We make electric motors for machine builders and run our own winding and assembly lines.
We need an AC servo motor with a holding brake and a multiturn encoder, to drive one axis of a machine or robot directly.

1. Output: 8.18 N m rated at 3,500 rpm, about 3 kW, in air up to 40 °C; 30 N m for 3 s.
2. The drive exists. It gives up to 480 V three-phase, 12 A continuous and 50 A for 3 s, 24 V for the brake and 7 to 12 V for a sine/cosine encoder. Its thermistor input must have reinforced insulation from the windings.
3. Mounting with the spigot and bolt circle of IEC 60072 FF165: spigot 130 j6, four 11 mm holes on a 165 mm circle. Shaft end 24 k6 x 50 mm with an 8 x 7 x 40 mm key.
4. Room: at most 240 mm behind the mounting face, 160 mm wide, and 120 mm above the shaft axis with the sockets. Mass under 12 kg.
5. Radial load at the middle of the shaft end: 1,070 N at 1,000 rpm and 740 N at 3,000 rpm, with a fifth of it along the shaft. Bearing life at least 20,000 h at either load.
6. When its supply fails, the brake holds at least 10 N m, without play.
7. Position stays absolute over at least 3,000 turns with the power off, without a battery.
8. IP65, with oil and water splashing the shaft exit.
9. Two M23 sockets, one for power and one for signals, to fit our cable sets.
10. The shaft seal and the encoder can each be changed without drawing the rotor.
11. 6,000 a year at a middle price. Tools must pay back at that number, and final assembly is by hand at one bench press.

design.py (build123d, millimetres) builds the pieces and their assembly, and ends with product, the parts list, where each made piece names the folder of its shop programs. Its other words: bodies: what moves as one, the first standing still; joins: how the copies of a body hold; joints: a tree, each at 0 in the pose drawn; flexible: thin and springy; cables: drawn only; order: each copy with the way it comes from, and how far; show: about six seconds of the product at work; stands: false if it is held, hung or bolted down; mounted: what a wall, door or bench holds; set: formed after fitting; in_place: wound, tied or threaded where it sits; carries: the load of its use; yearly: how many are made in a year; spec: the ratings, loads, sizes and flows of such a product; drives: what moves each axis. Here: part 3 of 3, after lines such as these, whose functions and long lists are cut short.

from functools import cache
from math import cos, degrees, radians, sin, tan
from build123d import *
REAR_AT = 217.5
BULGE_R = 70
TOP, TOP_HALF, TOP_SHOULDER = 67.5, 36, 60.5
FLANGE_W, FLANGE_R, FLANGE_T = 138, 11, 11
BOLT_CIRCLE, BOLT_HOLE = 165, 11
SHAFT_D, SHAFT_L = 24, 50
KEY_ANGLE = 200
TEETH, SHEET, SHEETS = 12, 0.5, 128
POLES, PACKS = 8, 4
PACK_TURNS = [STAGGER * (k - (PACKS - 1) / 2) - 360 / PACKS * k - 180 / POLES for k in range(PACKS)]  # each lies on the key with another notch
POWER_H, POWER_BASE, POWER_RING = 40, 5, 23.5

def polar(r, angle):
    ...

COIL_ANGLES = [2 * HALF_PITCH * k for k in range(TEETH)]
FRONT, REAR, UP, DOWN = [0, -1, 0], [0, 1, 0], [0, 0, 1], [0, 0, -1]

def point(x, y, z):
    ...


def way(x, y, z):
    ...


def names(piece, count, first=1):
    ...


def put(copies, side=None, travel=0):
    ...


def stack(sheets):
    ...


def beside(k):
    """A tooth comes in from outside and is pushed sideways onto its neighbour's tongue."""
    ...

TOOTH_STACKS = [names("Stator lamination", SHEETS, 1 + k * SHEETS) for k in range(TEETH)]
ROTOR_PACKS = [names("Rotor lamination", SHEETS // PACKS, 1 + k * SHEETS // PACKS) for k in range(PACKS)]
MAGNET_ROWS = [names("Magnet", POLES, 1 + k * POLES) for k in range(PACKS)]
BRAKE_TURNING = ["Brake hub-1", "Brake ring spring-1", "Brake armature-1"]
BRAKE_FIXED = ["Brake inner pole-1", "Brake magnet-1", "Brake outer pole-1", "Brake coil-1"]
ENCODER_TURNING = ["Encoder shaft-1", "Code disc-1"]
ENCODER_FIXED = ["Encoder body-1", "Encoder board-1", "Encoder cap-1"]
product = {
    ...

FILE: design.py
    "order": [
        *[{"group": f"tooth {k + 1}", "steps": [
            *stack(sheets), put(f"Tooth insulator-{2 * k + 1}", FRONT, 10), put(f"Tooth insulator-{2 * k + 2}", REAR, 10),
            *[put(f"Slot liner-{2 * k + n + 1}", way(*polar(1, COIL_ANGLES[k] + side), 0), 15) for n, side in enumerate((90, -90))],
            {"put": [f"Coil-{k + 1}"], "in_place": "wound"}]} for k, sheets in enumerate(TOOTH_STACKS)],
        {"group": "link ring", "steps": [put("Link board-1"), put("Phase header-1", REAR, 10)]},
        {"group": "stator", "steps": [put("@tooth 1"), *[beside(k) for k in range(1, TEETH - 1)], put(f"@tooth {TEETH}", REAR, 95), put(names("PTC sensor", 3), REAR, 15),
                                      put("@link ring", REAR, 25), put("Lead guard-1", REAR, 15), put("Sensor header-1", REAR, 15)]},
        *[{"group": f"pack {k + 1}", "steps": stack(sheets)} for k, sheets in enumerate(ROTOR_PACKS)],
        {"group": "rotor", "steps": [
            put("Shaft-1"), put("End plate-1", REAR, 140), put("Rotor key-1", way(*polar(1, KEY_ANGLE), 0), 10),
            *[put(f"@pack {k + 1}", REAR, 140) for k in range(PACKS)], put("End plate-2", REAR, 70),
            *[put(magnet, way(*polar(1, KEY_ANGLE + PACK_TURNS[pack] + 360 / POLES * k), 0), 12) for pack, row in enumerate(MAGNET_ROWS) for k, magnet in enumerate(row)],
            {"put": ["Bandage-1"], "in_place": "wound"}, put("Securing ring-1", FRONT, 100), put("Securing ring-2", REAR, 70),
            put(["Front bearing inner-1", "Front bearing outer-1"], FRONT, 90), put("Brake key-1", way(*polar(1, KEY_ANGLE), 0), 10)]},
        {"group": "signal socket", "steps": [put(["Signal connector-1", "Signal insert-1", *names("Signal contact", 12)]), put("Vibration ring-2", UP, 20), put("Base seal-2", DOWN, 5)]},
        {"group": "rear end", "steps": [
            put("Rear shield-1"), put("Shield O-ring-1", FRONT, 15), put("Dowel-2", FRONT, 12), put(BRAKE_FIXED, FRONT, 15), put(names("Brake screw", 4), REAR, 50),
            put(["Rear bearing inner-1", "Rear bearing outer-1"], REAR, 45), put("Bore shim-1", REAR, 30), put("Bore circlip-1", REAR, 30),
            put("@signal socket", UP, 15), put(names("Signal screw", 4), UP, 30)]},
        {"group": "encoder", "steps": [put(ENCODER_FIXED + ENCODER_TURNING), put("Torque arm-1", FRONT, 15), put(names("Arm screw", 2), FRONT, 15), put("Encoder plug-1", UP, 12)]},
        {"group": "power socket", "steps": [put(["Power connector-1", "Power insert-1", *names("Power contact", 4), *names("Brake contact", 4)]),
                                            put("Vibration ring-1", UP, 20), put("Base seal-1", DOWN, 5)]},
        {"group": "cover", "steps": [put("Rear cover-1"), put("Cover gasket-1", FRONT, 12)]},
        {"group": "front end", "steps": [put("Flange-1"), put("Dowel-1", REAR, 15), put("Wave spring-1", REAR, 25), put("Bearing O-ring-1", REAR, 20), put("Seal carrier-1", FRONT, 20)]},
        {"group": "housed stator", "steps": [
            put("Housing-1"), put("@stator", FRONT, 150),  # a setting pin in the housing guides the lowest keyway until the housing has cooled
            put("Stator pin-1", DOWN, 12), put("Flange O-ring-1", FRONT, 15),
            # The power socket comes with its six leads crimped on. Their ends pass through its hole and are fitted from the open rear.
            put("@power socket", UP, 15), put(names("Power screw", 4), UP, 45), put("Phase plug-1", REAR, 35), put("Brake header-1", REAR, 15),
            put("Earth lug-1", REAR, 25), put("Earth washer-1", DOWN, 10), put("Earth screw-1", DOWN, 15), {"put": ["Cable tie-1"], "in_place": "tied"}]},
        # The motor is built up on its rotor. The shaft's tip stands on the anvil and the flange on sprung pads, so no press force passes the front bearing.
        put("@rotor"), put("@front end", FRONT, 95),
        put("@housed stator", REAR, 180),  # lowered on guides; both joint faces of the housing get a film of flange sealant
        put(BRAKE_TURNING, REAR, 60),  # pressed on by the hub
        put("@rear end", REAR, 50),  # pressed on by the bearing's inner ring
        put(names("Tie screw", 4), REAR, 190),  # crosswise, to 1.5 N m: the warm housing doubles their load
        put(["Sensor plug-1", "Brake plug-1"], REAR, 40), put("Shaft shim-1", REAR, 30), put("Shaft circlip-1", REAR, 30), put("@encoder", REAR, 35), put(["Encoder screw-1", *names("Post screw", 2)], REAR, 50),
        put("@cover", REAR, 25), put(names("Cover screw", 4), REAR, 30),
        put("Shaft seal-1", FRONT, 65), put("Shaft key-1", way(*polar(1, KEY_ANGLE), 0), 10),
    ],

    "show": [{"move": {"shaft": 720}, "seconds": 2.5}, {"move": {"shaft": 540}, "seconds": 1}, {"move": {"shaft": 630}, "seconds": 0.8}, {"move": {"shaft": 0}, "seconds": 2}],
    "carries": [{"on": ["Shaft-1"], "newtons": 1070}],
    "stands": False,
    "mounted": ["Flange-1"],
    "spec": {
        "grams": 10600, "size": [2 * BULGE_R, REAR_AT + SHAFT_L, FLANGE_W / 2 + TOP + POWER_H], "volts": 480, "watts": 3000, "ip": 65,
        "mates": [["Flange-1", f"PCD {BOLT_CIRCLE}"]],
        "loads": [{"on": "Shaft-1", "newtons": 1070, "way": DOWN, "at": point(0, 0, -SHAFT_L / 2)}, {"on": "Shaft-1", "newtons": 214, "way": REAR, "at": point(0, 0, -SHAFT_L)},
                  {"joint": "shaft", "newton_metres": 30}],
    },
}
